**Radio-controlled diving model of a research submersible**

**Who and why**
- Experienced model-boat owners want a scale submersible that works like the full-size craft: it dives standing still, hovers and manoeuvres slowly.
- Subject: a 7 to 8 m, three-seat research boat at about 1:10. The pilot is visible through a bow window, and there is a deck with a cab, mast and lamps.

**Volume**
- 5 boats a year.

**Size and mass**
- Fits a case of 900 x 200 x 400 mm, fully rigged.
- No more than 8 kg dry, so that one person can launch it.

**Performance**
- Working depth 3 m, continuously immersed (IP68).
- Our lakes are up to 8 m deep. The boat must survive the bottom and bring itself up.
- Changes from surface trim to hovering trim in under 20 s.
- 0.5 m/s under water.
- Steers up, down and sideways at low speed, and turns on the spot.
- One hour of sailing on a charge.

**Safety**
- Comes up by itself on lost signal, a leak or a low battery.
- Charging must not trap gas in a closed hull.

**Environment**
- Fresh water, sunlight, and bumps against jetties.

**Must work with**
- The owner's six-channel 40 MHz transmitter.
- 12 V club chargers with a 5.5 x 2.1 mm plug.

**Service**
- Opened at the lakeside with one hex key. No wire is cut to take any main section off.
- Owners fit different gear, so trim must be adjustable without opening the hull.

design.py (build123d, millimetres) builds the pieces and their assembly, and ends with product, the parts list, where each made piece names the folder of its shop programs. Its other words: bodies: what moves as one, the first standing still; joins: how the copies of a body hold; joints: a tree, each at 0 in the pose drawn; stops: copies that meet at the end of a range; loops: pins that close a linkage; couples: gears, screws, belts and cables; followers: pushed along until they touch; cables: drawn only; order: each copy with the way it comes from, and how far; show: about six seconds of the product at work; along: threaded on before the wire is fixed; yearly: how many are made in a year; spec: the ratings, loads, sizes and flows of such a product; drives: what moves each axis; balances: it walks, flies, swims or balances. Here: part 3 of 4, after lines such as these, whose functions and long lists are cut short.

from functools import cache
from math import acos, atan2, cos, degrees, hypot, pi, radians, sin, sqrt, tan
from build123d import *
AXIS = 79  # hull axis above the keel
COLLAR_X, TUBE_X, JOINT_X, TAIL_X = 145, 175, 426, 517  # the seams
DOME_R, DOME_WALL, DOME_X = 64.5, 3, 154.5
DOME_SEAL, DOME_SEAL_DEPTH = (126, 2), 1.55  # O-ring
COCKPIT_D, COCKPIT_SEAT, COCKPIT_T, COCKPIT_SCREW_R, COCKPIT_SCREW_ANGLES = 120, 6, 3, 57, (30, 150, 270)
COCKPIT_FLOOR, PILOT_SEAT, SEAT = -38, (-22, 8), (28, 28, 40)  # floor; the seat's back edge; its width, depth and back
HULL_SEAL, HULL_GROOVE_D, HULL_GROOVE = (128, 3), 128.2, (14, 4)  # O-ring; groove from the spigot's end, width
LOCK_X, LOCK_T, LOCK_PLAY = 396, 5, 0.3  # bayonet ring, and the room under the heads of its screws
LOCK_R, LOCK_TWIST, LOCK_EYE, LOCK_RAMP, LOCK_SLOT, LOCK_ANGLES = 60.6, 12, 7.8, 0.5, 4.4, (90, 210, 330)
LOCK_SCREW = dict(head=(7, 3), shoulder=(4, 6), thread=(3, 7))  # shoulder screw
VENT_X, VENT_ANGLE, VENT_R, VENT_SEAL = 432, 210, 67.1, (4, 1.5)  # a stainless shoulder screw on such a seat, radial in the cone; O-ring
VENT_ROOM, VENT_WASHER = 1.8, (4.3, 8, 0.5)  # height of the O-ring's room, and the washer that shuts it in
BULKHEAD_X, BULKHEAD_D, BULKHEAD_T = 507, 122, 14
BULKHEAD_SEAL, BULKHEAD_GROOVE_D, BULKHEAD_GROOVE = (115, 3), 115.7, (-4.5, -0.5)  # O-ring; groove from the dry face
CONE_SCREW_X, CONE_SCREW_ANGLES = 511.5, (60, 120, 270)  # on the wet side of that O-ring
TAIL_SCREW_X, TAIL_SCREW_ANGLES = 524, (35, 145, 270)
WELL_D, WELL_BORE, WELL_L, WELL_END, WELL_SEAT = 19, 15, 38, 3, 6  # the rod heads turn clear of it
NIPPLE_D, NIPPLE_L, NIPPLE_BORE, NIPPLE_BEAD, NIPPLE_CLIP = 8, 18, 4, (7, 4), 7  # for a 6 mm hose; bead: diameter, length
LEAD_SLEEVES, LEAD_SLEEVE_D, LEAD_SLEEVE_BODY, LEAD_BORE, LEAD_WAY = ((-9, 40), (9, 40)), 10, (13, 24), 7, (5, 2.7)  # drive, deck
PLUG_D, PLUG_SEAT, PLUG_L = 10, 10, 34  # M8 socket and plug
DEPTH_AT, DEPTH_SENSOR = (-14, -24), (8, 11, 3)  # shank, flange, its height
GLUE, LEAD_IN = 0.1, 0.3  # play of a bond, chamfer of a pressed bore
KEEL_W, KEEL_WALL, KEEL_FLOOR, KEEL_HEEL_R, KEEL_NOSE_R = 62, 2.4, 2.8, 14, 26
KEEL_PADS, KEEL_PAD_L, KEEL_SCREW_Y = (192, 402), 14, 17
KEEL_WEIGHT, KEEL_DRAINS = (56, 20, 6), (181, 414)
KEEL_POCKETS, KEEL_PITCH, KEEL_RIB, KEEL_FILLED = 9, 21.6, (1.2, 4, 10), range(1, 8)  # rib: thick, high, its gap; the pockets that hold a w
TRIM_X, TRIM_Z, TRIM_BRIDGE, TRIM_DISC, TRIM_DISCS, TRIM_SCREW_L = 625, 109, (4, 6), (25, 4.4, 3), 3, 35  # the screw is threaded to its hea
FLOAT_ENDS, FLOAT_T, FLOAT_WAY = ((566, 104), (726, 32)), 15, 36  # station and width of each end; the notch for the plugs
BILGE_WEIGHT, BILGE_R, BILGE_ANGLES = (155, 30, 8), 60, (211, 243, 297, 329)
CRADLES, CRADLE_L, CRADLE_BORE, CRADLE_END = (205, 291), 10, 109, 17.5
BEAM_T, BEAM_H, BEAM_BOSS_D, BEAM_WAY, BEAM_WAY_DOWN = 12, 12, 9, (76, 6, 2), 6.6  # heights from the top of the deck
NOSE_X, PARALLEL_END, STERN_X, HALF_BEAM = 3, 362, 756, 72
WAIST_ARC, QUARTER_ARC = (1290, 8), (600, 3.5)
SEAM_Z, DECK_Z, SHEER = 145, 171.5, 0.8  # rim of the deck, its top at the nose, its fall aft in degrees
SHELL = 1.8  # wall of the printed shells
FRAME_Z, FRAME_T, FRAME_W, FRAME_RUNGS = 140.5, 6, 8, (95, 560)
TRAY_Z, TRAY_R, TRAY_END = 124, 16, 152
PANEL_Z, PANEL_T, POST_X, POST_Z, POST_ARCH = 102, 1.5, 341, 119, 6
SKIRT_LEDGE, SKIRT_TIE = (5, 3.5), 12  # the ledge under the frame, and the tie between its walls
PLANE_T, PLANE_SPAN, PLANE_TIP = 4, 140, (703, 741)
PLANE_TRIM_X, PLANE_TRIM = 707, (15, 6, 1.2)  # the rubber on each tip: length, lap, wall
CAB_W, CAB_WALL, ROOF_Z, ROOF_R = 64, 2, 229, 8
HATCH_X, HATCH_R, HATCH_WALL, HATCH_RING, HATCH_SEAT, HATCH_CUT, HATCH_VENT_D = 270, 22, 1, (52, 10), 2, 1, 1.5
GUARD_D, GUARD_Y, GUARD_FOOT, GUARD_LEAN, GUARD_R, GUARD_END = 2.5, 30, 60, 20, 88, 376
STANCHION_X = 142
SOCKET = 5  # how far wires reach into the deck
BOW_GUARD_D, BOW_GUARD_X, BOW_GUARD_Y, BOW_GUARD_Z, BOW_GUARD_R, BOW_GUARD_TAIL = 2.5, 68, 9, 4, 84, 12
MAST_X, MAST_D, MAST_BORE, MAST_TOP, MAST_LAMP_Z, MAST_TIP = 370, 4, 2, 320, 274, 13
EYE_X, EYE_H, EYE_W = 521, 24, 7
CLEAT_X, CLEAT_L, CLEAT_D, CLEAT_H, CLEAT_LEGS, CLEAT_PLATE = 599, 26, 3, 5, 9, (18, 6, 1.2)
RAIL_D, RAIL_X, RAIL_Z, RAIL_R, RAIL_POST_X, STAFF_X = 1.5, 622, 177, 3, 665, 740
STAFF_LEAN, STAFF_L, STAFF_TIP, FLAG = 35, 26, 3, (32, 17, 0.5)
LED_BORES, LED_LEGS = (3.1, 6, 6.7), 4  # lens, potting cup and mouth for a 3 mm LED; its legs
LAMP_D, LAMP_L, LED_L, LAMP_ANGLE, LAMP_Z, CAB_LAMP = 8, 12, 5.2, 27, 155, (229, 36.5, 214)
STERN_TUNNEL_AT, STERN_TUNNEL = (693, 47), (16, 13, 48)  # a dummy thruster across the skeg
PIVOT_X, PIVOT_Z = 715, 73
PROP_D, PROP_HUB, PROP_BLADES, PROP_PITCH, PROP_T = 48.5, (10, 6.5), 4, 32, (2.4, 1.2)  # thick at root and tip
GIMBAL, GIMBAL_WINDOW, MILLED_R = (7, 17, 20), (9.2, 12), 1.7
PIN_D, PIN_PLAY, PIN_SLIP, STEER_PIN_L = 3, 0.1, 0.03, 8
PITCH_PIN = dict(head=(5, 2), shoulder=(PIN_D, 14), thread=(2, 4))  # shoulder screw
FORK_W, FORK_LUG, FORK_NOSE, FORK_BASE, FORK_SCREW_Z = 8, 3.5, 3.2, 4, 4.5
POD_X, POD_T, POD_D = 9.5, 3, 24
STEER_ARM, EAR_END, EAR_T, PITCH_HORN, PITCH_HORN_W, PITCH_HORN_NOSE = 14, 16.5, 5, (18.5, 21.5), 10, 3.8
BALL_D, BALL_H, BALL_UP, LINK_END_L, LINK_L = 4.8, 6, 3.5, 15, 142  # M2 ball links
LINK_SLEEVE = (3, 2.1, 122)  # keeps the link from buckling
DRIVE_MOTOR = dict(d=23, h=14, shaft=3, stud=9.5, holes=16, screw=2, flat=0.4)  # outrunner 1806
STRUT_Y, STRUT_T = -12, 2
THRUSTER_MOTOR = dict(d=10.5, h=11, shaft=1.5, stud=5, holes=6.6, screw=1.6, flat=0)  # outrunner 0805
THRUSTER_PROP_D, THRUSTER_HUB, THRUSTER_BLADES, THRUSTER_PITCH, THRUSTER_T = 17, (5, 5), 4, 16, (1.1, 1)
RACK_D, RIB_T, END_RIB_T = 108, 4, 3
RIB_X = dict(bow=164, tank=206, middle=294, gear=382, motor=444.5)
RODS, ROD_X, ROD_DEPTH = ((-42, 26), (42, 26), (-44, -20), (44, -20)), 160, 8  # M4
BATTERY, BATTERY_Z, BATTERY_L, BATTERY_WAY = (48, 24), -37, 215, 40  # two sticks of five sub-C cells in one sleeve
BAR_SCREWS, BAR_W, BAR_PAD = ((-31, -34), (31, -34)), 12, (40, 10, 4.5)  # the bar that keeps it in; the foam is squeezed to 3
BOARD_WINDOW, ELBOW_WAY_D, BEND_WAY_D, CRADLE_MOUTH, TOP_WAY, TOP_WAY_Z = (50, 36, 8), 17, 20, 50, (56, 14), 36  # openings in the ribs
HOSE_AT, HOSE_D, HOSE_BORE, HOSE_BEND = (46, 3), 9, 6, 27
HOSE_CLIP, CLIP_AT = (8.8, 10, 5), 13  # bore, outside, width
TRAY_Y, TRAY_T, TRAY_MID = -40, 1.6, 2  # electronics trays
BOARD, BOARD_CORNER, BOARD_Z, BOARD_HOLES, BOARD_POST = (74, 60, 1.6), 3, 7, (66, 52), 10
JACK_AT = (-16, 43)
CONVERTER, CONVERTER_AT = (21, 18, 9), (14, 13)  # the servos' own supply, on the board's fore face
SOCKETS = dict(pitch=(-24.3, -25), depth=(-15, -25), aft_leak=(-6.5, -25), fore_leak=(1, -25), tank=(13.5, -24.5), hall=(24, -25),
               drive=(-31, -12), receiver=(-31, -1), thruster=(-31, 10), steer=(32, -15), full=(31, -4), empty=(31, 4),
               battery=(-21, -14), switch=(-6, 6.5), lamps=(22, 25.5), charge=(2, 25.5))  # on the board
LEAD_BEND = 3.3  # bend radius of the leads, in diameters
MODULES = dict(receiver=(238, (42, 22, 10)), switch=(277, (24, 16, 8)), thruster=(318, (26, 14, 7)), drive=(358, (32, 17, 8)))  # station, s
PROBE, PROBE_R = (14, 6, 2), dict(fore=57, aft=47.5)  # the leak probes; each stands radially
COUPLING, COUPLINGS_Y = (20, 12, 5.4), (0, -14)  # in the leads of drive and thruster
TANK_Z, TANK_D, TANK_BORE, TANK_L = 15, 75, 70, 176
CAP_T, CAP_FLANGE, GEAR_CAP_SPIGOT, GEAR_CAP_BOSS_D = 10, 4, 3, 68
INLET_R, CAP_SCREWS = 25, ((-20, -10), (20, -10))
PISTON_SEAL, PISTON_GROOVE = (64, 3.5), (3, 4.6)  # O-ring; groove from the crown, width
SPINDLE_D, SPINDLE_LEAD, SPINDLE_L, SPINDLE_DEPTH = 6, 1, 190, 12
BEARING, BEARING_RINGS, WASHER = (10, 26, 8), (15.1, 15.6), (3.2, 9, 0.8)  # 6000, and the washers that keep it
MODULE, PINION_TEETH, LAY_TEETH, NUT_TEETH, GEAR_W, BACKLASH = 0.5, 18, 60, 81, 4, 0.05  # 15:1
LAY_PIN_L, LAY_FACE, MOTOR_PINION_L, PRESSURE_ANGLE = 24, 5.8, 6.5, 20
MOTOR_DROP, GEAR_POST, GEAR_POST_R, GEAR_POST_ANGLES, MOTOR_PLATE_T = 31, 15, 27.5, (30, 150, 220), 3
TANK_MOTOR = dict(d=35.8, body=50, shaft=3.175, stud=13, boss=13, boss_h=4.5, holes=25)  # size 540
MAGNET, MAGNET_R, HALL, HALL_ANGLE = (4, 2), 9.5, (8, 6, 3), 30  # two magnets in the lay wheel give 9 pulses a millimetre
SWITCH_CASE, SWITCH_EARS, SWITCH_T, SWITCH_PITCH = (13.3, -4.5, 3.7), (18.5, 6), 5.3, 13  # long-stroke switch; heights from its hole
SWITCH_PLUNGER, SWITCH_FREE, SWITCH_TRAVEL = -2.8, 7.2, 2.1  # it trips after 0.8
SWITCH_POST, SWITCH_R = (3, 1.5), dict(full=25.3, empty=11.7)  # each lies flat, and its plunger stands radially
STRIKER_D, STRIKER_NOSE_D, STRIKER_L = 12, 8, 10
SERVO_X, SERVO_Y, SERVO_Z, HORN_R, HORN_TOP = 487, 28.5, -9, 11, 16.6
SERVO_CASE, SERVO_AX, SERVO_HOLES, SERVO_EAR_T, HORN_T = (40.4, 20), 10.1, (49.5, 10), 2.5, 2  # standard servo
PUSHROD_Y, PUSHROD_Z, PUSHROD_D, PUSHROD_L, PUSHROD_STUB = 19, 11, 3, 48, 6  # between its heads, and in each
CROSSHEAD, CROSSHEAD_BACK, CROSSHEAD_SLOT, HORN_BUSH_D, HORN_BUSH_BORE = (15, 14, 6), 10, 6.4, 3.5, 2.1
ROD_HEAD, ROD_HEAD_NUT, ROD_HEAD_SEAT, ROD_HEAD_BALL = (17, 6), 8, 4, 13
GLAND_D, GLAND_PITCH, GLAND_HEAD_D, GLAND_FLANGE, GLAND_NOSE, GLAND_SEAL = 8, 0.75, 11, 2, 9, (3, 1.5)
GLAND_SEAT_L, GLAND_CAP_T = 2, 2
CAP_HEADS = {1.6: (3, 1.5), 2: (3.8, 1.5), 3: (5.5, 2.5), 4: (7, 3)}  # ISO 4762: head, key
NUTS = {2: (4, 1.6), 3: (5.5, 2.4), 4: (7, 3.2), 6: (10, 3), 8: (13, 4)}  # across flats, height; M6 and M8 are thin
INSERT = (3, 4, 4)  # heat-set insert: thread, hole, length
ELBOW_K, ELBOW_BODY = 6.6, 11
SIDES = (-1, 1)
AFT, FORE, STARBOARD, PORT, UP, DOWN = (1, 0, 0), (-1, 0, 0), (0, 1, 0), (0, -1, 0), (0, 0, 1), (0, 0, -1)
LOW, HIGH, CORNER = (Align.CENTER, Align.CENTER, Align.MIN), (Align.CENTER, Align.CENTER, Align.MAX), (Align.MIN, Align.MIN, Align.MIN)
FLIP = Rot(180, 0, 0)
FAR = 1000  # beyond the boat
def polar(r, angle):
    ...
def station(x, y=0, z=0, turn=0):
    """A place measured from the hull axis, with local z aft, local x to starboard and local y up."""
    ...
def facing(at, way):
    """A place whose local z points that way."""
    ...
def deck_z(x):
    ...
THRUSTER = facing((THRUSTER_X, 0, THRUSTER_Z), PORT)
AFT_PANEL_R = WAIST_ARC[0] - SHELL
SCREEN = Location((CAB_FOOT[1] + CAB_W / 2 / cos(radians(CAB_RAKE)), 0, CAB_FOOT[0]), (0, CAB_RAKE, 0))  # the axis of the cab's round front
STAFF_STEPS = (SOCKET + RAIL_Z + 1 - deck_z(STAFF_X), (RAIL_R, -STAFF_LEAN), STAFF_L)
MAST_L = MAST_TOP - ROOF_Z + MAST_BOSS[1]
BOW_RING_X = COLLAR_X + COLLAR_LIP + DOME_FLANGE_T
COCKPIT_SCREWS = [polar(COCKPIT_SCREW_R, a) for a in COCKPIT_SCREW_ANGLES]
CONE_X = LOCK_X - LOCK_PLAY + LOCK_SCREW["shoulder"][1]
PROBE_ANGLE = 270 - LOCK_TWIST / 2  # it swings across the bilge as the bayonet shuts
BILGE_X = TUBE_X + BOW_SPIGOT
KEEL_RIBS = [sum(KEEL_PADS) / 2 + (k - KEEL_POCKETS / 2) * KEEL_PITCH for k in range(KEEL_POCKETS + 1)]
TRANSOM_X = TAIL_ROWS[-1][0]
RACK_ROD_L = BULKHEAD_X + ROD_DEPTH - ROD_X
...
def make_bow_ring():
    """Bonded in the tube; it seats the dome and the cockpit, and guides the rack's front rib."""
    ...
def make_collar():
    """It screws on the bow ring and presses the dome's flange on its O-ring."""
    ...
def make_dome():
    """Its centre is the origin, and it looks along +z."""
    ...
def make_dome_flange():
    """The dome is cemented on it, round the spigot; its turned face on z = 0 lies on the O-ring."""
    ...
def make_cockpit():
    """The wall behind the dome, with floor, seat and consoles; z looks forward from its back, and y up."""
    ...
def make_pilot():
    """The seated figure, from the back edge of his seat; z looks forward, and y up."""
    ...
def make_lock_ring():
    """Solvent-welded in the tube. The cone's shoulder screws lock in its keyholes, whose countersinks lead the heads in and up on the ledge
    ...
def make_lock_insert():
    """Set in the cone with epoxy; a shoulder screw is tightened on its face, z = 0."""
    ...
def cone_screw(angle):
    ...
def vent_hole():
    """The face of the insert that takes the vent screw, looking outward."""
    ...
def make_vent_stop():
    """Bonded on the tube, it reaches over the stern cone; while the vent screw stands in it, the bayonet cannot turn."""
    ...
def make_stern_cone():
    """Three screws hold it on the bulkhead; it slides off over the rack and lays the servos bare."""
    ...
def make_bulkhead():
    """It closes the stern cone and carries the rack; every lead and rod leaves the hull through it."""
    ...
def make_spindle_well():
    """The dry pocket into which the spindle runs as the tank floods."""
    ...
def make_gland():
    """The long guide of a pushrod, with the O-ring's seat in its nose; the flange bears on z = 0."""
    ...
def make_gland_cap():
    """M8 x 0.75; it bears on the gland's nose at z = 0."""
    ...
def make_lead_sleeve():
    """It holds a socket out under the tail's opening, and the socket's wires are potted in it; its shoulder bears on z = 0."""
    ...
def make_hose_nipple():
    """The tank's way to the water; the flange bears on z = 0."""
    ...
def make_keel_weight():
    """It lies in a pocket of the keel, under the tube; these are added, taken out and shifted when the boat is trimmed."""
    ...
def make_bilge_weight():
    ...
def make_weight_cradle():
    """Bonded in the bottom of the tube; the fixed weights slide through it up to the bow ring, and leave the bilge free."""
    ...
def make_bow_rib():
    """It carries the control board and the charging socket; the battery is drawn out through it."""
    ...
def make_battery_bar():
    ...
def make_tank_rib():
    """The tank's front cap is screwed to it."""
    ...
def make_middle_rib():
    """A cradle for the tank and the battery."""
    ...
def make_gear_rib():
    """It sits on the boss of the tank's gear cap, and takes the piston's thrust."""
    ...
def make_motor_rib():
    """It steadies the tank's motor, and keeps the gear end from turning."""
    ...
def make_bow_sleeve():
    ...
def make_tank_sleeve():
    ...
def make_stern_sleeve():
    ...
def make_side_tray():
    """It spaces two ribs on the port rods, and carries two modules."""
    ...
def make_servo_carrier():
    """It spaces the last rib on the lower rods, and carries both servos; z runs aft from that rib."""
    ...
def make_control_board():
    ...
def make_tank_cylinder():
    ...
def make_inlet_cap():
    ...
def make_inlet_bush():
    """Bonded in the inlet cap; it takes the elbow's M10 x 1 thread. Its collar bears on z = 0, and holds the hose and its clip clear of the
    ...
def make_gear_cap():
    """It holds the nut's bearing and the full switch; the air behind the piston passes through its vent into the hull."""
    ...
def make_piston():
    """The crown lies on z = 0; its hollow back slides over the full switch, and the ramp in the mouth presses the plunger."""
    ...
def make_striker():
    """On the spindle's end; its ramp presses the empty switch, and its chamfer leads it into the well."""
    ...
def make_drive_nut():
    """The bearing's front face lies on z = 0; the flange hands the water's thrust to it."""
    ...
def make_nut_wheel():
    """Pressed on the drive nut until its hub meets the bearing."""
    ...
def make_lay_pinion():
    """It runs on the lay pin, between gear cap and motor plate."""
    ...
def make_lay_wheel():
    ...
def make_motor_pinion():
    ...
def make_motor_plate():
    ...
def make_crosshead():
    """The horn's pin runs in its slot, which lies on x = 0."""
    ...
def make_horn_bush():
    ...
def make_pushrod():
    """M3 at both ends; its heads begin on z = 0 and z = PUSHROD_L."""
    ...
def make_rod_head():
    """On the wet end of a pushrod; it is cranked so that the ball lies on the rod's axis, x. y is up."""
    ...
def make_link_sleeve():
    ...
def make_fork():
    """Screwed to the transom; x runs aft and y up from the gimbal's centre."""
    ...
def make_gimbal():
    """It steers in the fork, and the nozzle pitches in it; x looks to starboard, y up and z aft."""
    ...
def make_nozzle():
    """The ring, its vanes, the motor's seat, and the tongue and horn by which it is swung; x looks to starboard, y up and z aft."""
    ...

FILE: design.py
def propeller(d, hub, blades, pitch, bore, thick, flat=0):
    """A right-handed screw of constant pitch with broad tips, for a duct; it seats on z = 0."""
    (hub_d, high), (root, tip) = hub, thick
    with BuildPart() as blade:
        for r, thickness in ((hub_d / 2 - 1, root), (d / 4 + hub_d / 4, (root + tip) / 2), (d / 2 + 0.5, tip)):
            slope = atan2(pitch, 2 * pi * r)
            chord = min((high - 1) / sin(slope), 1.1 * r, 0.36 * d)
            with BuildSketch(Plane((r, 0, high / 2), x_dir=(0, cos(slope), sin(slope)), z_dir=(1, 0, 0))):
                SlotOverall(chord, thickness)
        loft()
        Cylinder(d / 2, FAR, mode=Mode.INTERSECT)
    with BuildPart() as screw:
        Cylinder(hub_d / 2, high, align=LOW)
        with PolarLocations(0, blades):
            add(blade.part)
        through(bore, [(0, 0)])
        if flat:  # the shaft's flat drives it
            block((bore / 2 - flat, bore / 2), (-bore / 2, bore / 2), (0, high))
    return screw.part


def make_propeller():
    return propeller(PROP_D, PROP_HUB, PROP_BLADES, PROP_PITCH, DRIVE_MOTOR["shaft"] + 0.2, PROP_T, DRIVE_MOTOR["flat"])


def make_thruster_propeller():
    return propeller(THRUSTER_PROP_D, THRUSTER_HUB, THRUSTER_BLADES, THRUSTER_PITCH, THRUSTER_MOTOR["shaft"] + GLUE, THRUSTER_T)


# Bought parts

def hexagon(flats, z, height, mode=Mode.ADD):
    with BuildSketch(Plane.XY.offset(z)) as outline:
        RegularPolygon(flats / 2, 6, major_radius=False)
    extrude(outline.sketch, height, mode=mode)


def make_cap_screw(d, length):
    head, key = CAP_HEADS[d]
    with BuildPart() as screw:
        Cylinder(d / 2, length, align=HIGH)
        Cylinder(head / 2, d, align=LOW)
        hexagon(key, d, -0.55 * d, Mode.SUBTRACT)
    return screw.part


def make_hex_screw(d, length):
    with BuildPart() as screw:
        Cylinder(d / 2, length, align=HIGH)
        hexagon(NUTS[d][0], 0, 0.7 * d)
    return screw.part


def make_button_screw(length):
    with BuildPart() as screw:
        revolve(half_section([(0, -length), (3, -length), (3, 0), (5.7, 0), (5.7, 0.3), (4.7, 1.1), (2.8, 1.65), (0, 1.65)]))
        hexagon(2, 1.65, -1.1, Mode.SUBTRACT)
    return screw.part


def make_countersunk_screw(d, length):
    with BuildPart() as screw:
        revolve(half_section([(0, -length), (d, -length), (d, -0.62 * d), (2.24 * d, 0), (0, 0)]))
        hexagon(0.66 * d, 0, -0.44 * d, Mode.SUBTRACT)
    return screw.part


def make_tapping_screw():
    with BuildPart() as screw:
        revolve(half_section([(0, -9.5), (0.6, -9.5), (2.9, -7.2), (2.9, 0), (5.5, 0), (5.5, 1.4), (3.6, 2.4), (0, 2.4)]))
        with Locations((0, 0, 2.4)):
            Box(3, 0.7, 2.6, mode=Mode.SUBTRACT)
            Box(0.7, 3, 2.6, mode=Mode.SUBTRACT)
    return screw.part


def make_nut(d):
    flats, height = NUTS[d]
    with BuildPart() as nut:
        hexagon(flats, 0, height)
        through(d, [(0, 0)])
    return nut.part


def make_dome_nut():
    with BuildPart() as nut:
        hexagon(NUTS[3][0], 0, NUTS[3][1])
        Cylinder(2.6, 3.4, align=LOW)
        with Locations((0, 0, 3.4)):
            Sphere(2.6)
        drilled(3, [(0, 0, 3.6)], 4)
    return nut.part


def make_knurled_nut():
    """DIN 466 M4; its collar bears on z = 0."""
    with BuildPart() as nut:
        revolve(half_section([(4, 0), (8, 0), (8, 5.2), (16, 5.2), (16, 9.2), (4, 9.2)]))
    return nut.part


def make_ring(bore, d, height):
    """Washers, bearing rings and hose clips; a negative height hangs below z = 0."""
    with BuildPart() as ring:
        with BuildSketch():
            Circle(d / 2)
            Circle(bore / 2, mode=Mode.SUBTRACT)
        extrude(amount=height)
    return ring.part


def make_insert():
    thread, d, length = INSERT
    return make_ring(thread, d, -length)


def make_rod(d, length):
    with BuildPart() as rod:
        Cylinder(d / 2, length, align=HIGH)
    return rod.part


def make_magnet():
    with BuildPart() as magnet:
        Cylinder(MAGNET[0] / 2, MAGNET[1], align=LOW)
        chamfer(magnet.edges().filter_by(GeomType.CIRCLE), 0.15)
    return magnet.part


def make_dowel(length):
    with BuildPart() as dowel:
        Cylinder(PIN_D / 2, length, align=LOW)
        chamfer(dowel.edges().filter_by(GeomType.CIRCLE), 0.3)
    return dowel.part


def make_shoulder_screw(sizes):
    """The shoulder's end bears on z = 0."""
    (head, head_h), (d, shoulder), (thread, thread_l) = sizes.values()
    with BuildPart() as screw:
        revolve(half_section([(0, -thread_l), (thread, -thread_l), (thread, 0), (d, 0), (d, shoulder), (head, shoulder), (head, shoulder + head_h), (0, shoulder + head_h)]))
        hexagon(2, shoulder + head_h, -1.3, Mode.SUBTRACT)
    return screw.part


def make_o_ring(bore, cord):
    with BuildPart() as ring:
        Torus((bore + cord) / 2, cord / 2)
    return ring.part


def make_standoff(length, stud=0):
    with BuildPart() as post:
        hexagon(NUTS[3][0], 0, length)
        drilled(3, [(0, 0, length)], 7 if stud else length)
        if stud:
            Cylinder(1.5, stud, align=HIGH)
    return post.part


def make_led():
    with BuildPart() as led:
        Cylinder(1.9, 1, align=LOW)
        Cylinder(1.5, LED_L - 1.5, align=LOW)
        with Locations((0, 0, LED_L - 1.5)):
            Sphere(1.5)
        Box(3, 0.5, LED_LEGS, align=HIGH)
    return led.part


def make_lamp_potting():
    """What fills a bezel behind its LED, whose flange stands on z = 0."""
    with BuildPart() as potting:
        with Locations((0, 0, 1)):
            Cylinder(LED_BORES[1] / 2, LAMP_L - LED_L + 1, align=HIGH)
        add(make_led(), mode=Mode.SUBTRACT)
        drilled(2, [(0, 0, -LED_LEGS)])  # its two wires
    return potting.part


def make_potting():
    """What fills a lead sleeve round its wires."""
    with BuildPart() as potting:
        with BuildSketch(Plane.XY.offset(-BULKHEAD_T)):
            Circle(LEAD_BORE / 2)
            SlotOverall(*LEAD_WAY, mode=Mode.SUBTRACT)
        extrude(amount=BULKHEAD_T + LEAD_SLEEVE_BODY[1] - PLUG_SEAT)
    return potting.part


def make_depth_sensor():
    """Its flange bears on z = 0, and its port looks into the water."""
    d, flange, high = DEPTH_SENSOR
    with BuildPart() as sensor:
        revolve(half_section([(0, -BULKHEAD_T), (d, -BULKHEAD_T), (d, 0), (flange, 0), (flange, high), (3, high), (3, 1), (0, 1)]))
    return sensor.part


def make_jack():
    with BuildPart() as jack:
        revolve(half_section([(0, -13), (6.5, -13), (6.5, -8), (8, -8), (8, 0), (10, 0), (10, 2), (5.7, 2), (5.7, -6), (2, -6), (2, 1), (0, 1)]))
    return jack.part


def make_outrunner_stator(motor):
    """Base, bearing tube and windings; the mounting face lies on z = 0."""
    d, h, shaft = motor["d"], motor["h"], motor["shaft"]
    with BuildPart() as stator:
        Cylinder(0.46 * d, 3, align=LOW)
        Cylinder(shaft / 2 + 1.2, h - 2, align=LOW)
        with Locations((0, 0, 3.6)):
            Cylinder(0.39 * d, h - 6, align=LOW)
        with Locations((0, 0, 3.6)), PolarLocations(0.35 * d, 9):
            Box(0.2 * d, 0.04 * d, h, align=LOW, mode=Mode.SUBTRACT)  # between the coils
        through(shaft + 0.1, [(0, 0)])
        drilled(motor["screw"], [(0, s * motor["holes"] / 2, 3) for s in SIDES], 3)
    return stator.part


def make_outrunner_bell(motor):
    d, h, shaft = motor["d"], motor["h"], motor["shaft"]
    with BuildPart() as bell:
        revolve(half_section([
            (0, 0.5), (shaft, 0.5), (shaft, h - 1.9), (0.81 * d, h - 1.9), (0.81 * d, 3.3), (d, 3.3), (d, h - 1.2), (d - 1.2, h - 0.6),
            (0.43 * d, h - 0.6), (0.43 * d, h), (shaft, h), (shaft, h + motor["stud"]), (0, h + motor["stud"])]))
        if motor["flat"]:
            block((shaft / 2 - motor["flat"], shaft), (-shaft, shaft), (h, FAR), Mode.SUBTRACT)
    return bell.part


def make_tank_motor():
    d, body = TANK_MOTOR["d"], TANK_MOTOR["body"]
    with BuildPart() as motor:
        Cylinder(d / 2, body - 7, align=HIGH)
        fillet(motor.faces().sort_by(Axis.Z)[-1].edges(), 0.9)
        Cylinder(d / 2 - 0.5, body, align=HIGH)
        Cylinder(TANK_MOTOR["boss"] / 2, TANK_MOTOR["boss_h"], align=LOW)
        Cylinder(TANK_MOTOR["shaft"] / 2 + 0.02, 2 * TANK_MOTOR["boss_h"] + 2, mode=Mode.SUBTRACT)
        with Locations((0, 0, -body)):
            Cylinder(TANK_MOTOR["boss"] / 2, 3, align=HIGH)  # rear bearing
        with Locations((-0.33 * d, 0, -body), (0.33 * d, 0, -body)):
            Box(0.4, 0.1 * d, 6, align=HIGH)  # terminals
        drilled(3, [(s * TANK_MOTOR["holes"] / 2, 0, 0) for s in SIDES], 3.5)
        with Locations((0, d / 2, -12), (0, -d / 2, -12)):
            Box(0.35 * d, 4, 12, mode=Mode.SUBTRACT)  # cooling windows
    return motor.part


def make_tank_motor_shaft():
    with BuildPart() as shaft:
        with Locations((0, 0, TANK_MOTOR["stud"])):
            Cylinder(TANK_MOTOR["shaft"] / 2, TANK_MOTOR["stud"] + TANK_MOTOR["boss_h"] + 0.9, align=HIGH)
    return shaft.part


def make_servo_case():
    """The underside of the ears lies on z = 0, and the output on the z axis."""
    middle = SERVO_AX - SERVO_CASE[0] / 2
    with BuildPart() as case:
        with BuildSketch(Plane.XY.offset(-26.7)):
            with Locations((middle, 0)):
                RectangleRounded(*SERVO_CASE, 1)
        extrude(amount=36.7)
        with BuildSketch():
            with Locations((middle, 0)):
                RectangleRounded(54.5, SERVO_CASE[1], 1.6)
            with Locations(*SERVO_EARS):
                Circle(2.2, mode=Mode.SUBTRACT)
        extrude(amount=SERVO_EAR_T)
        Cylinder(6.5, 11.6, align=LOW)
        drilled(6.3, [(0, 0, 11.6)], 2)
    return case.part


def make_servo_horn():
    """The output spline with its single horn, which points along +y."""
    with BuildPart() as horn:
        revolve(half_section([(0, 9.7), (5.9, 9.7), (5.9, 11.7), (8.3, 11.7), (8.3, HORN_TOP), (0, HORN_TOP)]))
        with BuildSketch(Plane.XY.offset(HORN_TOP)):
            with Locations((0, HORN_R / 2)):
                SlotCenterToCenter(HORN_R, 6, rotation=90)
        extrude(amount=-HORN_T)
        through(2.1, [(0, HORN_R)])
        drilled(4, [(0, 0, HORN_TOP)], 0.6)
    return horn.part


def make_switch_case():
    """It lies flat on z = 0, with the plunger along +y; a hole in one ear, a post under the other."""
    (length, low, high), (ears, ear_h), (post, post_l) = SWITCH_CASE, SWITCH_EARS, SWITCH_POST
    with BuildPart() as case:
        block((-length / 2, length / 2), (low, high), (0, SWITCH_T))
        block((-ears / 2, ears / 2), (-ear_h / 2, ear_h / 2), (0, SWITCH_T))
        with Locations(SWITCH_POST_AT):
            Cylinder(post / 2, post_l, align=HIGH)
        through(3.3, [SWITCH_SCREW_AT])
        drilled(1.8, [facing((SWITCH_PLUNGER, high, SWITCH_T / 2), STARBOARD)], 2.8)
    return case.part


def make_switch_plunger():
    r = 0.85
    with BuildPart() as plunger:
        with Locations(facing((SWITCH_PLUNGER, SWITCH_FREE - r, SWITCH_T / 2), STARBOARD)):
            Cylinder(r, 4 - r, align=HIGH)
            Sphere(r)
    return plunger.part


def make_link_ball():
    """Its centre is the origin; it stands on its neck."""
    with BuildPart() as ball:
        Sphere(BALL_D / 2)
        with Locations((0, 0, -BALL_UP)):
            Cylinder(1.45, BALL_H, align=LOW)
            Cylinder(2, 0.6, align=LOW)
        through(2.1, [(0, 0)])
    return ball.part


def make_link_end():
    """Its eye lies round the origin, and its shank along +x."""
    with BuildPart() as end:
        Cylinder(3.5, 2.2)
        block((0, 7), (-1.6, 1.6), (-1.1, 1.1))
        with Locations(facing((LINK_END_L, 0, 0), (1, 0, 0))):
            Cylinder(2, LINK_END_L - 5.5, align=HIGH)
        Sphere(BALL_D / 2 + 0.04, mode=Mode.SUBTRACT)
        drilled(2, [facing((LINK_END_L, 0, 0), (1, 0, 0))], 8)
    return end.part


def barbs(length):
    """The (diameter, z) corners of a hose tail."""
    neck, pitch = 0.2 * length, 0.2 * length
    return [(HOSE_BORE, 0), *[corner for k in range(4) for corner in ((HOSE_BORE - 0.2 * bool(k), neck + k * pitch), (HOSE_BORE + 1, neck + k * pitch))], (HOSE_BORE - 0.2, length)]


def make_hose_elbow():
    """The thread points along -z, the barbs along +x."""
    with BuildPart() as barb:
        revolve(half_section([(0, 0), *barbs(17), (0, 17)]))
    with BuildPart() as elbow:
        Box(ELBOW_BODY, ELBOW_BODY, 1.1 * ELBOW_BODY, align=LOW)
        chamfer(elbow.edges().filter_by(Axis.Z), 1.1)
        Cylinder(5, 8, align=HIGH)
        with Locations(facing((ELBOW_BODY / 2, 0, ELBOW_K), (1, 0, 0))):
            add(barb.part)
        drilled(4, [(0, 0, ELBOW_K + 2), facing((-1, 0, ELBOW_K), (-1, 0, 0))])
    return elbow.part


def make_hose():
    """From the elbow's axis along +x, then aft along +z."""
    corner, start = HOSE_RUN.length, ELBOW_BODY / 2 + 1
    with BuildPart() as hose:
        with BuildLine():
            FilletPolyline((start, 0, 0), (corner, 0, 0), (corner, 0, HOSE_L), radius=HOSE_BEND)
        with BuildSketch(Plane.YZ.offset(start)):
            Circle(HOSE_D / 2)
            Circle(HOSE_BORE / 2, mode=Mode.SUBTRACT)
        sweep()
    return hose.part


def make_battery():
    with BuildPart() as pack:
        with BuildSketch():
            SlotOverall(*BATTERY)
        extrude(amount=BATTERY_L)
        fillet(pack.edges().filter_by(Plane.XY), 1.5)
    return pack.part


def make_module(size):
    with BuildPart() as module:
        Box(*size, align=LOW)
        fillet(module.edges().filter_by(Axis.Z), 1.5)
    return module.part


def make_socket():
    """M8; its flange bears on z = 0."""
    with BuildPart() as socket:
        revolve(half_section([(0, -PLUG_SEAT), (PLUG_D, -PLUG_SEAT), (PLUG_D, 0), (PLUG_D + 3, 0), (PLUG_D + 3, 2), (8, 2), (8, 9), (0, 9)]))
    return socket.part


def make_plug():
    with BuildPart() as plug:
        revolve(half_section([(8, 2.5), (PLUG_D, 2.5), (PLUG_D, 12), (9, 12), (9, 26), (5, PLUG_L), (0, PLUG_L), (0, 9), (8, 9)]))
    return plug.part


# Places

def ahead(x, y=0, z=0):
    """As station, but looking forward."""
    return station(x, y, z) * Rot(0, 180, 0)


def in_tank(x, y=0, z=0, turn=0):
    """As station, but from the tank's axis."""
    return station(x, y, TANK_Z + z, turn)


def in_deck(x, y=0):
    """The foot of an upright wire."""
    return Pos(x, y, deck_z(x) - SOCKET)


def side_plate(x, z, side):
    return Location(Plane((x, side * (HALF_BEAM - SHELL), z), x_dir=(-side, 0, 0), z_dir=(0, side, 0)))


def aft_panel_place(side):
    out, aft = polar(AFT_PANEL_R, WAIST_ARC[1] / 2)
    middle = Pos(PARALLEL_END + aft, side * (HALF_BEAM - WAIST_ARC[0] + out), PANEL_Z) * Rot(0, 0, -side * WAIST_ARC[1] / 2)
    return middle * Location(Plane((0, 0, 0), x_dir=(-side, 0, 0), z_dir=(0, side, 0)))


def hose_place(x, way):
    """On the tank's inlet, with local x toward the hose's long run."""
    return Location(Plane((x, 0, AXIS + TANK_Z + INLET_R), x_dir=(0, HOSE_RUN.X, HOSE_RUN.Y), z_dir=way))


def link_place(start, end):
    """On one ball, with local x toward the other and local z as upright as it can be."""
    along = (end - start).normalized()
    return Location(Plane(start, x_dir=along, z_dir=Vector(UP) - along * along.Z))


PIVOT = station(PIVOT_X, 0, PIVOT_Z - AXIS)
DRIVE_SEAT, THRUSTER_SEAT = PIVOT * Pos(0, 0, POD_X + POD_T), THRUSTER * Pos(0, 0, -STRUT_Y) * Rot(0, 0, -45)
GLAND_X = BULKHEAD_X + BULKHEAD_T
PUSHROD_X = SERVO_X + CROSSHEAD_BACK
ROD_BALLS = [Vector(PUSHROD_X + PUSHROD_L + ROD_HEAD_BALL, y, AXIS + z) for y, z in GLANDS]
DRIVE_BALLS = [Vector(PIVOT_X, STEER_ARM, PIVOT_Z + EAR_T / 2 + BALL_UP), Vector(PIVOT_X, 0, PIVOT_Z + PITCH_HORN[1] + BALL_UP)]
LINKS = list(zip(ROD_BALLS, DRIVE_BALLS))  # steering, to starboard, then pitch
SERVOS = [Pos(SERVO_X, s * SERVO_Y, AXIS + SERVO_Z) for s in (1, -1)]
HORNS = [servo * Rot(0, 0, turn) for servo, turn in zip(SERVOS, (180, 0))]
HORN_PINS = [horn * Pos(0, HORN_R, HORN_TOP) for horn in HORNS]

SPINDLE_END = PISTON_X + PISTON_BOSS_TOP - SPINDLE_DEPTH + SPINDLE_L
LAY_X = TANK_X + TANK_L + (GEAR_POST - LAY_L) / 2
MOTOR_X = MOTOR_PLATE_X + MOTOR_PLATE_T
MESH_ANGLE = degrees(atan2(MOTOR_AT[1] - LAY_AT[1], MOTOR_AT[0] - LAY_AT[0]))
GAP_TURN = 180 + 180 / PINION_TEETH  # a pinion shows a gap to its wheel's first tooth
SWITCHES = [in_tank(GEAR_CAP_X) * FULL_SWITCH, in_tank(MOTOR_PLATE_X) * EMPTY_SWITCH]
TANK_BAYS = (TANK_X, RIB_X["middle"] + RIB_T)
BOARD_X = RIB_X["bow"] + END_RIB_T + BOARD_POST
LAMPS = [place(s) for place in (bow_lamp, cab_lamp) for s in SIDES]
KEEL_SCREWS = [Pos(x, s * KEEL_SCREW_Y) for x in KEEL_PADS for s in SIDES]
CONE_SCREWS = [station(CONE_X) * cone_screw(a) for a in CONE_SCREW_ANGLES]
VENT = station(CONE_X) * vent_hole()
FORK_SCREWS = [facing((TRANSOM_X, 0, PIVOT_Z + s * FORK_SCREW_Z), AFT) for s in SIDES]
STAFF_BEND = in_deck(STAFF_X) * Pos(RAIL_R, 0, STAFF_STEPS[0]) * Rot(0, STAFF_LEAN, 0) * Pos(-RAIL_R, 0, 0)
PLUG_X = GLAND_X + LEAD_SLEEVE_BODY[1]
DRIVE_PLUG, DECK_PLUG = (station(PLUG_X, *p) for p in LEAD_SLEEVES)
TRIM = facing((TRIM_X + TRIM_BRIDGE[0], 0, TRIM_Z), AFT)
PROBES = [station(x, turn=angle) * Pos(PROBE_R[name], 0) * FLIP for name, x, angle in (("fore", RIB_X["tank"], PROBE_ANGLE), ("aft", BULKHEAD_X, 270))]
COUPLING_X, COUPLING_TOP = RIB_X["motor"] + RIB_T / 2, TOP_WAY_Z + TOP_WAY[1] / 2
LAY_WHEEL = in_tank(LAY_X + LAY_FACE, *LAY_AT, MESH_ANGLE)
MODULE_PLACES = {name: Pos(x, TRAY_Y, AXIS + TRAY_MID) * Rot(90, 0, 0) for name, (x, _) in MODULES.items()}


if __name__ == "__main__":
    assembly = Compound(children=[
        station(TUBE_X) * make_hull_tube(),  # Hull tube-1
        station(BOW_RING_X) * make_bow_ring(),  # Bow ring-1
        station(BOW_RING_X + DOME_SEAL_DEPTH / 2) * make_o_ring(*DOME_SEAL),  # Dome seal-1
        ahead(BOW_RING_X) * make_dome_flange(),  # Dome flange-1
        ahead(DOME_X) * make_dome(),  # Dome-1
        station(COLLAR_X) * make_collar(),  # Collar-1
        ahead(BOW_RING_X + COCKPIT_SEAT) * make_cockpit(),  # Cockpit-1
        ahead(BOW_RING_X + COCKPIT_SEAT) * Pos(0, *PILOT_SEAT) * make_pilot(),  # Pilot-1
        *[ahead(BOW_RING_X + COCKPIT_SEAT - COCKPIT_T, *p) * make_cap_screw(2, 8) for p in COCKPIT_SCREWS],  # Cockpit screw
        *[station(x) * make_weight_cradle() for x in CRADLES],  # Weight cradle
        *[station(BILGE_X) * radial(a, BILGE_R, BILGE_WEIGHT[0] / 2) * make_bilge_weight() for a in BILGE_ANGLES],  # Bilge weight
        station(LOCK_X) * make_lock_ring(),  # Lock ring-1
        Pos() * make_fore_saddle(),  # Fore saddle-1
        Pos() * make_aft_saddle(),  # Aft saddle-1
        *[place * Pos(0, 0, -BEAM_H) * make_insert() for place in deck_screws()],  # Saddle insert
        *[Pos(x - KEEL_PAD_L / 2, 0, 0) * make_keel_pad() for x in KEEL_PADS],  # Keel pad
        *[place * Pos(0, 0, KEEL_FLOOR) * FLIP * make_insert() for place in KEEL_SCREWS],  # Keel insert
        Pos() * make_keel(),  # Keel-1
        Pos() * make_keel_nose(),  # Keel nose-1
        *[Pos(KEEL_RIBS[k] + KEEL_PITCH / 2, 0, KEEL_FLOOR + KEEL_WEIGHT[2] / 2) * Rot(0, 0, 90) * make_keel_weight() for k in KEEL_FILLED],  # Keel weight
        *[place * FLIP * make_countersunk_screw(3, 8) for place in KEEL_SCREWS],  # Keel screw
        *[Pos(BOW_GUARD_X, s * BOW_GUARD_Y, TRAY_Z + SOCKET) * make_lower_guard() for s in SIDES],  # Lower guard

        station(CONE_X) * make_stern_cone(),  # Stern cone-1
        station(CONE_X + HULL_GROOVE[0] + HULL_GROOVE[1] / 2) * make_o_ring(*HULL_SEAL),  # Hull seal-1
        *[station(CONE_X, *polar(LOCK_R, a)) * make_lock_insert() for a in LOCK_ANGLES] + [VENT * FLIP * make_lock_insert()],  # Lock insert
        *[ahead(CONE_X, *polar(LOCK_R, a)) * make_shoulder_screw(LOCK_SCREW) for a in LOCK_ANGLES],  # Lock screw
        VENT * Pos(0, 0, VENT_SEAL[1] / 2 + 0.1) * make_o_ring(*VENT_SEAL),  # Vent seal-1
        VENT * Pos(0, 0, VENT_ROOM) * make_ring(*VENT_WASHER),  # Vent washer-1
        VENT * make_shoulder_screw(LOCK_SCREW),  # Vent screw-1
        station(JOINT_X, turn=VENT_ANGLE) * make_vent_stop(),  # Vent stop-1
        station(BULKHEAD_X) * make_bulkhead(),  # Bulkhead-1
        station(BULKHEAD_X + sum(BULKHEAD_GROOVE) / 2) * make_o_ring(*BULKHEAD_SEAL),  # Bulkhead seal-1
        *[place * make_countersunk_screw(3, 10) for place in CONE_SCREWS],  # Cone screw
        in_tank(GLAND_X - WELL_SEAT) * make_spindle_well(),  # Spindle well-1
        *[station(GLAND_X, *p) * make_gland() for p in GLANDS],  # Gland
        *[station(GLAND_X + GLAND_FLANGE + GLAND_NOSE - GLAND_SEAT_L / 2, *p) * make_o_ring(*GLAND_SEAL) for p in GLANDS],  # Gland seal
        *[station(GLAND_X + GLAND_FLANGE + GLAND_NOSE, *p) * make_gland_cap() for p in GLANDS],  # Gland cap
        *[station(GLAND_X, *p) * make_lead_sleeve() for p in LEAD_SLEEVES],  # Lead sleeve
        *[station(GLAND_X, *p) * make_potting() for p in LEAD_SLEEVES],  # Potting
        DRIVE_PLUG * make_socket(),  # Drive socket-1
        DECK_PLUG * make_socket(),  # Deck socket-1
        station(GLAND_X, *HOSE_AT) * make_hose_nipple(),  # Hose nipple-1
        station(GLAND_X, *DEPTH_AT) * make_depth_sensor(),  # Depth sensor-1

        *[station(BULKHEAD_X + ROD_DEPTH, *p) * make_rod(4, RACK_ROD_L) for p in RODS],  # Rack rod
        *[ahead(RIB_X["bow"], *p) * make_nut(4) for p in RODS],  # Rack nut
        station(RIB_X["bow"]) * make_bow_rib(),  # Bow rib-1
        station(RIB_X["tank"]) * make_tank_rib(),  # Tank rib-1
        station(RIB_X["middle"]) * make_middle_rib(),  # Middle rib-1
        station(RIB_X["gear"]) * make_gear_rib(),  # Gear rib-1
        station(RIB_X["motor"]) * make_motor_rib(),  # Motor rib-1
        *[station(RIB_X["bow"] + END_RIB_T, *p) * make_bow_sleeve() for p in RODS],  # Bow sleeve
        *[station(x, *p) * make_tank_sleeve() for x in TANK_BAYS for p in RODS if p[0] > 0],  # Tank sleeve
        *[station(RIB_X["gear"] + RIB_T, *p) * make_stern_sleeve() for p in RODS] + [station(CARRIER_X, *p) * make_stern_sleeve() for p in RODS if p[1] > 0],  # Stern sleeve
        *[station(x) * make_side_tray() for x in TANK_BAYS],  # Side tray
        station(RIB_X["gear"] - BATTERY_L, 0, BATTERY_Z) * make_battery(),  # Battery-1
        station(RIB_X["bow"] - END_RIB_T) * make_battery_bar(),  # Battery bar-1
        station(RIB_X["bow"], 0, BAR_SCREWS[0][1]) * make_module(BAR_PAD),  # Battery pad-1
        *[ahead(RIB_X["bow"] - END_RIB_T, *p) * make_button_screw(10) for p in BAR_SCREWS],  # Bar screw
        *[station(RIB_X["bow"] + END_RIB_T, *p) * make_nut(3) for p in BAR_SCREWS],  # Bar nut
        MODULE_PLACES["receiver"] * make_module(MODULES["receiver"][1]),  # Receiver-1
        MODULE_PLACES["switch"] * make_module(MODULES["switch"][1]),  # Magnetic switch-1
        MODULE_PLACES["thruster"] * make_module(MODULES["thruster"][1]),  # Thruster controller-1
        MODULE_PLACES["drive"] * make_module(MODULES["drive"][1]),  # Drive controller-1
        *[Pos(COUPLING_X, y, AXIS + COUPLING_TOP) * FLIP * make_module(COUPLING) for y in COUPLINGS_Y],  # Lead coupling
        *[place * make_module(PROBE) for place in PROBES],  # Leak probe
        station(BOARD_X, 0, BOARD_Z) * make_control_board(),  # Control board-1
        ahead(BOARD_X, *CONVERTER_AT) * make_module(CONVERTER),  # Servo converter-1
        *[station(BOARD_X - BOARD_POST, *p) * make_standoff(BOARD_POST) for p in BOARD_POSTS],  # Board post
        *[ahead(RIB_X["bow"], *p) * make_cap_screw(3, 6) for p in BOARD_POSTS],  # Post screw
        *[station(BOARD_X + BOARD[2], *p) * make_cap_screw(3, 6) for p in BOARD_POSTS],  # Board screw
        ahead(RIB_X["bow"], *JACK_AT) * make_jack(),  # Charging socket-1
        station(RIB_X["bow"] + END_RIB_T, *JACK_AT) * make_nut(8),  # Socket nut-1

        in_tank(TANK_X) * make_inlet_cap(),  # Inlet cap-1
        in_tank(TANK_X, 0, INLET_R) * make_inlet_bush(),  # Inlet bush-1
        in_tank(TANK_X + CAP_FLANGE) * make_tank_cylinder(),  # Tank cylinder-1
        in_tank(GEAR_CAP_X) * make_gear_cap(),  # Gear cap-1
        *[ahead(RIB_X["tank"], *p) * make_cap_screw(3, 10) for p in TANK_SCREWS],  # Tank screw
        hose_place(ELBOW_X, FORE) * make_hose_elbow(),  # Hose elbow-1
        hose_place(ELBOW_X - ELBOW_K, AFT) * make_hose(),  # Hose-1
        *[place * make_ring(*HOSE_CLIP) for place in (hose_place(ELBOW_X - ELBOW_K, AFT) * radial(0, CLIP_AT, 0), ahead(BULKHEAD_X - NIPPLE_CLIP, *HOSE_AT))],  # Hose clip
        in_tank(PISTON_X) * make_piston(),  # Piston-1
        in_tank(PISTON_X + PISTON_GROOVE[0] + PISTON_GROOVE[1] / 2) * make_o_ring(*PISTON_SEAL),  # Piston seal-1
        in_tank(SPINDLE_END) * make_rod(SPINDLE_D, SPINDLE_L),  # Spindle-1
        in_tank(PISTON_X + PISTON_BOSS_TOP) * make_nut(SPINDLE_D),  # Spindle nut-1
        in_tank(SPINDLE_END - STRIKER_L) * make_striker(),  # Striker-1
        in_tank(BEARING_X) * make_ring(BEARING_RINGS[1], *BEARING[1:]),  # Bearing outer ring-1
        in_tank(BEARING_X) * make_ring(BEARING[0], BEARING_RINGS[0], BEARING[2]),  # Bearing inner ring-1
        *[in_tank(BEARING_X, *p) * FLIP * make_ring(*WASHER) for p in KEEPERS],  # Keeper washer
        *[in_tank(BEARING_X - WASHER[2], *p) * FLIP * make_cap_screw(3, 8) for p in KEEPERS],  # Keeper screw
        in_tank(BEARING_X) * make_drive_nut(),  # Drive nut-1
        in_tank(BEARING_X + NUT_L, turn=LAY_ANGLE) * FLIP * make_nut_wheel(),  # Nut wheel-1
        in_tank(MOTOR_X - LAY_PIN_L, *LAY_AT) * make_dowel(LAY_PIN_L),  # Lay pin-1
        in_tank(LAY_X, *LAY_AT, LAY_ANGLE + GAP_TURN) * make_lay_pinion(),  # Lay pinion-1
        LAY_WHEEL * make_lay_wheel(),  # Lay wheel-1
        *[LAY_WHEEL * Pos(*p) * FLIP * make_magnet() for p in MAGNETS],  # Magnet
        in_tank(MOTOR_X - TANK_MOTOR["stud"] + 0.5, *MOTOR_AT, MESH_ANGLE + GAP_TURN) * make_motor_pinion(),  # Motor pinion-1
        *[in_tank(TANK_X + TANK_L, *p) * make_standoff(GEAR_POST, 6) for p in GEAR_POSTS],  # Gear post
        in_tank(MOTOR_PLATE_X) * make_motor_plate(),  # Motor plate-1
        *[in_tank(MOTOR_X, *p) * make_cap_screw(3, 8) for p in GEAR_POSTS],  # Plate screw
        in_tank(MOTOR_X, *MOTOR_AT) * FLIP * make_tank_motor(),  # Tank motor-1
        in_tank(MOTOR_X, *MOTOR_AT) * FLIP * make_tank_motor_shaft(),  # Tank motor shaft-1
        *[in_tank(MOTOR_PLATE_X, *p) * FLIP * make_cap_screw(3, 6) for p in MOTOR_SCREWS],  # Tank motor screw
        in_tank(MOTOR_PLATE_X, *HALL_AT) * FLIP * make_module(HALL),  # Hall sensor-1
        *[place * make_switch_case() for place in SWITCHES],  # Limit switch
        *[place * make_switch_plunger() for place in SWITCHES],  # Limit plunger
        *[place * SWITCH_SCREW_AT * Pos(0, 0, SWITCH_T) * make_button_screw(12) for place in SWITCHES],  # Switch screw

        station(CARRIER_X) * make_servo_carrier(),  # Servo carrier-1
        *[place * make_servo_case() for place in SERVOS],  # Servo
        *[place * make_servo_horn() for place in HORNS],  # Servo horn
        *[place * Pos(*p, SERVO_EAR_T) * make_tapping_screw() for place in SERVOS for p in SERVO_EARS],  # Servo screw
        *[place * make_horn_bush() for place in HORN_PINS],  # Horn bush
        *[place * Pos(0, 0, HORN_BUSH_L) * make_cap_screw(2, 12) for place in HORN_PINS],  # Horn screw
        *[place * Pos(0, 0, -HORN_T) * FLIP * make_nut(2) for place in HORN_PINS],  # Horn nut
        *[Pos(SERVO_X, y, AXIS + z - CROSSHEAD[2] / 2) * make_crosshead() for y, z in GLANDS],  # Crosshead
        *[station(PUSHROD_X, *p) * make_pushrod() for p in GLANDS],  # Pushrod
        *[Pos(PUSHROD_X + PUSHROD_L, y, AXIS + z) * Rot(90, 0, 0) * make_rod_head() for y, z in GLANDS],  # Rod head
        *[Pos(ball) * make_link_ball() for ball in ROD_BALLS + DRIVE_BALLS],  # Link ball
        *[Pos(ball) * Pos(0, 0, BALL_H - BALL_UP) * make_cap_screw(2, 10) for ball in ROD_BALLS + DRIVE_BALLS[:1]],  # Ball screw
        Pos(DRIVE_BALLS[1]) * Pos(0, 0, BALL_H - BALL_UP) * make_cap_screw(2, 12),  # Pitch ball screw-1
        Pos(PIVOT_X, 0, PIVOT_Z + PITCH_HORN[0]) * FLIP * make_nut(2),  # Pitch ball nut-1
        *[link_place(*ends) * make_link_end() for link in LINKS for ends in (link, link[::-1])],  # Link end
        *[facing((a + b) / 2, b - a) * Pos(0, 0, LINK_L / 2) * make_rod(2, LINK_L) for a, b in LINKS],  # Link rod
        *[facing((a + b) / 2, b - a) * Pos(0, 0, -LINK_SLEEVE[2] / 2) * make_link_sleeve() for a, b in LINKS],  # Link sleeve
        *[facing(a, b - a) * Pos(0, 0, LINK_END_L) * make_nut(2) for link in LINKS for a, b in (link, link[::-1])],  # Link nut

        Pos() * make_tail(),  # Tail-1
        *[tail_screw(a) * make_countersunk_screw(3, 10) for a in TAIL_SCREW_ANGLES],  # Tail screw
        facing((STERN_TUNNEL_AT[0], -STERN_TUNNEL[2] / 2, STERN_TUNNEL_AT[1]), STARBOARD) * make_stern_tunnel(),  # Stern tunnel-1
        facing((TRIM_X, 0, TRIM_Z), FORE) * make_hex_screw(4, TRIM_SCREW_L),  # Trim screw-1
        *[TRIM * Pos(0, 0, k * TRIM_DISC[2]) * make_trim_disc() for k in range(TRIM_DISCS)],  # Trim disc
        TRIM * Pos(0, 0, TRIM_DISCS * TRIM_DISC[2]) * make_knurled_nut(),  # Trim nut-1
        DRIVE_PLUG * make_plug(),  # Drive plug-1
        DECK_PLUG * make_plug(),  # Deck plug-1
        *[place * make_insert() for place in FORK_SCREWS],  # Fork insert
        Pos(PIVOT_X, 0, PIVOT_Z) * Rot(90, 0, 0) * make_fork(),  # Fork-1
        *[place * Pos(0, 0, FORK_BASE) * make_button_screw(8) for place in FORK_SCREWS],  # Fork screw
        PIVOT * make_gimbal(),  # Gimbal-1
        *[facing((PIVOT_X, 0, PIVOT_Z + s * GIMBAL_WINDOW[1] / 2), (0, 0, s)) * make_dowel(STEER_PIN_L) for s in SIDES],  # Steering pin
        facing((PIVOT_X, GIMBAL_WINDOW[0] / 2, PIVOT_Z), PORT) * make_shoulder_screw(PITCH_PIN),  # Pitch pin-1
        PIVOT * make_nozzle(),  # Nozzle-1
        DRIVE_SEAT * make_outrunner_stator(DRIVE_MOTOR),  # Drive stator-1
        DRIVE_SEAT * make_outrunner_bell(DRIVE_MOTOR),  # Drive bell-1
        *[DRIVE_SEAT * Pos(*p, -POD_T) * FLIP * make_countersunk_screw(2, 5) for p in DRIVE_SCREWS],  # Drive screw
        DRIVE_SEAT * Pos(0, 0, DRIVE_MOTOR["h"]) * make_propeller(),  # Propeller-1
        DRIVE_SEAT * Pos(0, 0, DRIVE_MOTOR["h"] + PROP_HUB[1]) * make_dome_nut(),  # Propeller nut-1

        Pos() * make_deck(),  # Deck-1
        Pos() * make_fore_beam(),  # Fore beam-1
        Pos() * make_aft_beam(),  # Aft beam-1
        *[place * make_countersunk_screw(3, 16) for place in deck_screws()],  # Deck screw
        Pos(0, 0, FRAME_Z) * make_deck_frame(),  # Deck frame-1
        *[Pos(x - GUARD_FOOT, 0, deck_z(x) - deck_z(GUARD_FOOT)) * make_bow_doubler() for x in (GUARD_FOOT, STANCHION_X)],  # Bow doubler
        Pos() * make_stern_doubler(),  # Stern doubler-1
        Pos() * make_bow_tray(),  # Bow tray-1
        Pos() * make_skirt(),  # Skirt-1
        Pos(0, 0, FRAME_Z - SKIRT_LEDGE[1] - FLOAT_T) * make_float(),  # Float-1
        Pos(0, 0, SEAM_Z - PLANE_T) * make_stern_plane(),  # Stern plane-1
        *[Location(Plane((PLANE_TRIM_X, s * PLANE_SPAN / 2, SEAM_Z - PLANE_T / 2), x_dir=(0, 0, -s), z_dir=AFT)) * make_plane_trim() for s in SIDES],  # Plane trim
        *[side_plate((TRAY_END + POST_X) / 2, PANEL_Z, s) * make_fore_panel() for s in SIDES],  # Fore panel
        *[side_plate((POST_X + PARALLEL_END) / 2, POST_Z, s) * make_panel_post() for s in SIDES],  # Panel post
        *[aft_panel_place(s) * make_aft_panel() for s in SIDES],  # Aft panel
        Pos() * make_rubbing_strip(),  # Rubbing strip-1
        Pos() * make_tunnel(),  # Tunnel-1
        THRUSTER_SEAT * make_outrunner_stator(THRUSTER_MOTOR),  # Thruster stator-1
        THRUSTER_SEAT * make_outrunner_bell(THRUSTER_MOTOR),  # Thruster bell-1
        *[THRUSTER_SEAT * Pos(0, s * THRUSTER_MOTOR["holes"] / 2, -STRUT_T) * FLIP * make_cap_screw(1.6, 4) for s in SIDES],  # Thruster screw
        THRUSTER_SEAT * Pos(0, 0, THRUSTER_MOTOR["h"]) * make_thruster_propeller(),  # Thruster propeller-1
        *[place * make_lamp_bezel() for place in LAMPS],  # Lamp bezel
        *[place * Pos(0, 0, -LED_L) * make_led() for place in LAMPS],  # Lamp
        *[place * Pos(0, 0, -LED_L) * make_lamp_potting() for place in LAMPS],  # Lamp potting
        on_deck(HATCH_X, 0, GLUE) * make_hatch_ring(),  # Hatch ring-1
        on_deck(HATCH_X, 0, HATCH_RING[1] - HATCH_SEAT - HATCH_CUT + 2 * GLUE) * make_hatch_dome(),  # Hatch dome-1
        Pos() * make_cab(),  # Cab-1
        SCREEN * make_windscreen(),  # Windscreen-1
        Pos(MAST_X, 0, ROOF_Z) * make_mast_foot(),  # Mast foot-1
        Pos(MAST_X, 0, MAST_TOP - MAST_L) * make_mast(),  # Mast-1
        Pos(MAST_X, 0, MAST_LAMP_Z) * make_mast_lamp(),  # Mast lamp-1
        Pos(MAST_X, 0, MAST_TOP) * make_mast_tip(),  # Mast tip-1
        *[Pos(GUARD_FOOT, s * GUARD_Y, deck_z(GUARD_FOOT)) * make_upper_guard() for s in SIDES],  # Upper guard
        *[leaning(STANCHION_X, s * GUARD_Y) * Pos(0, 0, -SOCKET) * make_stanchion() for s in SIDES],  # Stanchion
        in_deck(EYE_X) * Pos(-EYE_W / 2, 0, 0) * make_lifting_eye(),  # Lifting eye-1
        on_deck(CLEAT_X) * make_cleat(),  # Cleat-1
        in_deck(RAIL_X) * make_stern_rail(),  # Stern rail-1
        in_deck(RAIL_POST_X) * make_rail_post(),  # Rail post-1
        in_deck(STAFF_X) * make_flag_staff(),  # Flag staff-1
        STAFF_BEND * Pos(RAIL_D / 2, FLAG[2] / 2, STAFF_L - STAFF_TIP - FLAG[1]) * Rot(90, 0, 0) * make_flag(),  # Flag-1
    ])

def copies(name, *numbers):
    """Copies of a piece by number; one number counts from the first."""
    return [f"{name}-{n}" for n in (range(1, numbers[0] + 1) if len(numbers) == 1 else numbers)]


def made(material, finish, *names, **more):
    return {name: {"folder": name.lower().replace(" ", "_"), "material": material, "finish": finish, **more} for name in names}


def bought(what, *names, **more):
    return {name: {"bought": what, **more} for name in names}


def thread(male, d, pitch, start, end, at=(0, 0)):
    return {"male": male, "d": d, "pitch": pitch, "from": [*at, start], "to": [*at, end]}


def cross_thread(d, pitch, start, end, z=0):
    """A tapped hole along x."""
    return {"male": False, "d": d, "pitch": pitch, "from": [start, 0, z], "to": [end, 0, z]}


def outrunner(what, name, motor, pitch, grams, **bell):
    holes = [thread(False, motor["screw"], pitch, 0, 3, (0, s * motor["holes"] / 2)) for s in SIDES]
    return {**bought(what, f"{name} stator", material="aluminium", finish="black", grams=grams[0], threads=holes),
            **bought(what, f"{name} bell", material="stainless steel", finish="black", grams=grams[1], **bell)}


def connector(what, name):
    shell = dict(material="brass, nickel plated", finish="nickel")
    return {**bought(what, f"{name} socket", grams=7, threads=[thread(True, 8, 1, 2, 9)], **shell),
            **bought(what, f"{name} plug", grams=9, threads=[thread(False, 8, 1, 2.5, 9)], **shell)}


def joined(how, base, *others):
    return [[other, base, how] for other in others]


def locked(*pairs):
    return [[screw, part, "glue"] for screws, parts in pairs for screw, part in zip(screws, parts * len(screws))]


def hinge(name, on, at, axis, **more):
    return {"name": name, "type": "hinge", "on": on, "moves": name, "at": list(at), "axis": list(axis), **more}


def slide(name, at, axis, travel):
    return {"name": name, "type": "slide", "on": "hull", "moves": name, "at": list(at), "axis": list(axis), "range": list(travel)}


def put(names, way=None, travel=40, **more):
    step = {"put": [names] if isinstance(names, str) else names, **more}
    return {**step, "from": list(way), "travel": travel} if way else step


def group(name, way, travel, *steps, **more):
    """Steps done aside, and the step that brings in their work."""
    return [{"group": name, "steps": list(steps)}, put(f"@{name}", way, travel, **more)]


def way_of(place, local=UP):
    """Where a direction of a place points in the boat."""
    return tuple((place * Pos(*local)).position - place.position)


def switch_steps(n):
    """The switch's post and its screw place it; there is nothing to set."""
    way = way_of(SWITCHES[n - 1])
    return [put([f"Limit switch-{n}", f"Limit plunger-{n}"], way, 20), put(f"Switch screw-{n}", way, 20)]


def socket_steps(n, name):
    """A socket is bonded and potted in its sleeve on the bench; its wires then pass the bulkhead's hole ahead of the sleeve."""
    return group(f"{name.lower()} socket", AFT, 40, put(f"Lead sleeve-{n}"), put(f"{name} socket-1", AFT, 20), put(f"Potting-{n}", in_place="poured"))


def lamp_steps(n):
    place = LAMPS[n - 1]
    return group(f"lamp {n}", way_of(place), 20, put(f"Lamp bezel-{n}"), put(f"Lamp-{n}", way_of(place, DOWN), 20), put(f"Lamp potting-{n}", in_place="poured"))


def link_steps(n, start, end):
    """A link is passed in through the transom. Its rod cuts its own thread in both nylon ends; the nuts lock the length that was set."""
    along = (end - start).normalized()
    return group(f"link {n}", None, None, put(f"Link rod-{n}"), put(f"Link sleeve-{n}", along, 150),
                 put(f"Link nut-{2 * n - 1}", -along, 20), put(f"Link nut-{2 * n}", along, 20),
                 put([f"Link end-{2 * n - 1}", f"Link ball-{n}"], -along, 20), put([f"Link end-{2 * n}", f"Link ball-{n + 2}"], along, 20),
                 path=[[0, -1.5, 1], list(along * 200)])


def lead(d, colours, *corners, swings=0):
    """The wires of a lead, laid round the corners of its run, which are measured from the hull axis; its end may swing with the nozzle."""
    points = [Vector(x, y, AXIS + z) for x, y, z in corners]
    runs = [(b - a).normalized() for a, b in zip(points, points[1:])]
    spread = d / 2 / sin(pi / len(colours)) if len(colours) > 1 else 0
    across = Plane(points[0], z_dir=runs[0]).x_dir * spread
    marks = [(points[0], runs[0], across)]
    for corner, into, out in zip(points[1:], runs, runs[1:]):
        cut = (LEAD_BEND * d + spread) * tan(radians(into.get_angle(out) / 2))
        marks.append((corner - into * cut, into, across))
        across = across.rotate(Axis(Vector(), into.cross(out)), into.get_angle(out))
        marks.append((corner + out * cut, out, across))
    marks.append((points[-1], runs[-1], across))
    body = lambda n: "hull" if n < len(marks) - swings else "pitch"
    wire = lambda turn: [[body(n), list(at + side.rotate(Axis(Vector(), way), turn)), list(way)] for n, (at, way, side) in enumerate(marks)]
    return [{"d": d, "finish": f"{colour} rubber", "through": wire(360 * k / len(colours))} for k, colour in enumerate(colours)]


def plugged(socket, turn_x, shift=0):
    """The first two corners of a lead that leaves a socket of the board."""
    y, z = SOCKETS[socket]
    return [(x, y + shift, BOARD_Z + z) for x in (BOARD_X + BOARD[2], turn_x)]


def run(start, end, at, shift=(0, 0)):
    """Two corners of a straight run fore and aft."""
    return [(x, at[0] + shift[0], at[1] + shift[1]) for x in (start, end)]
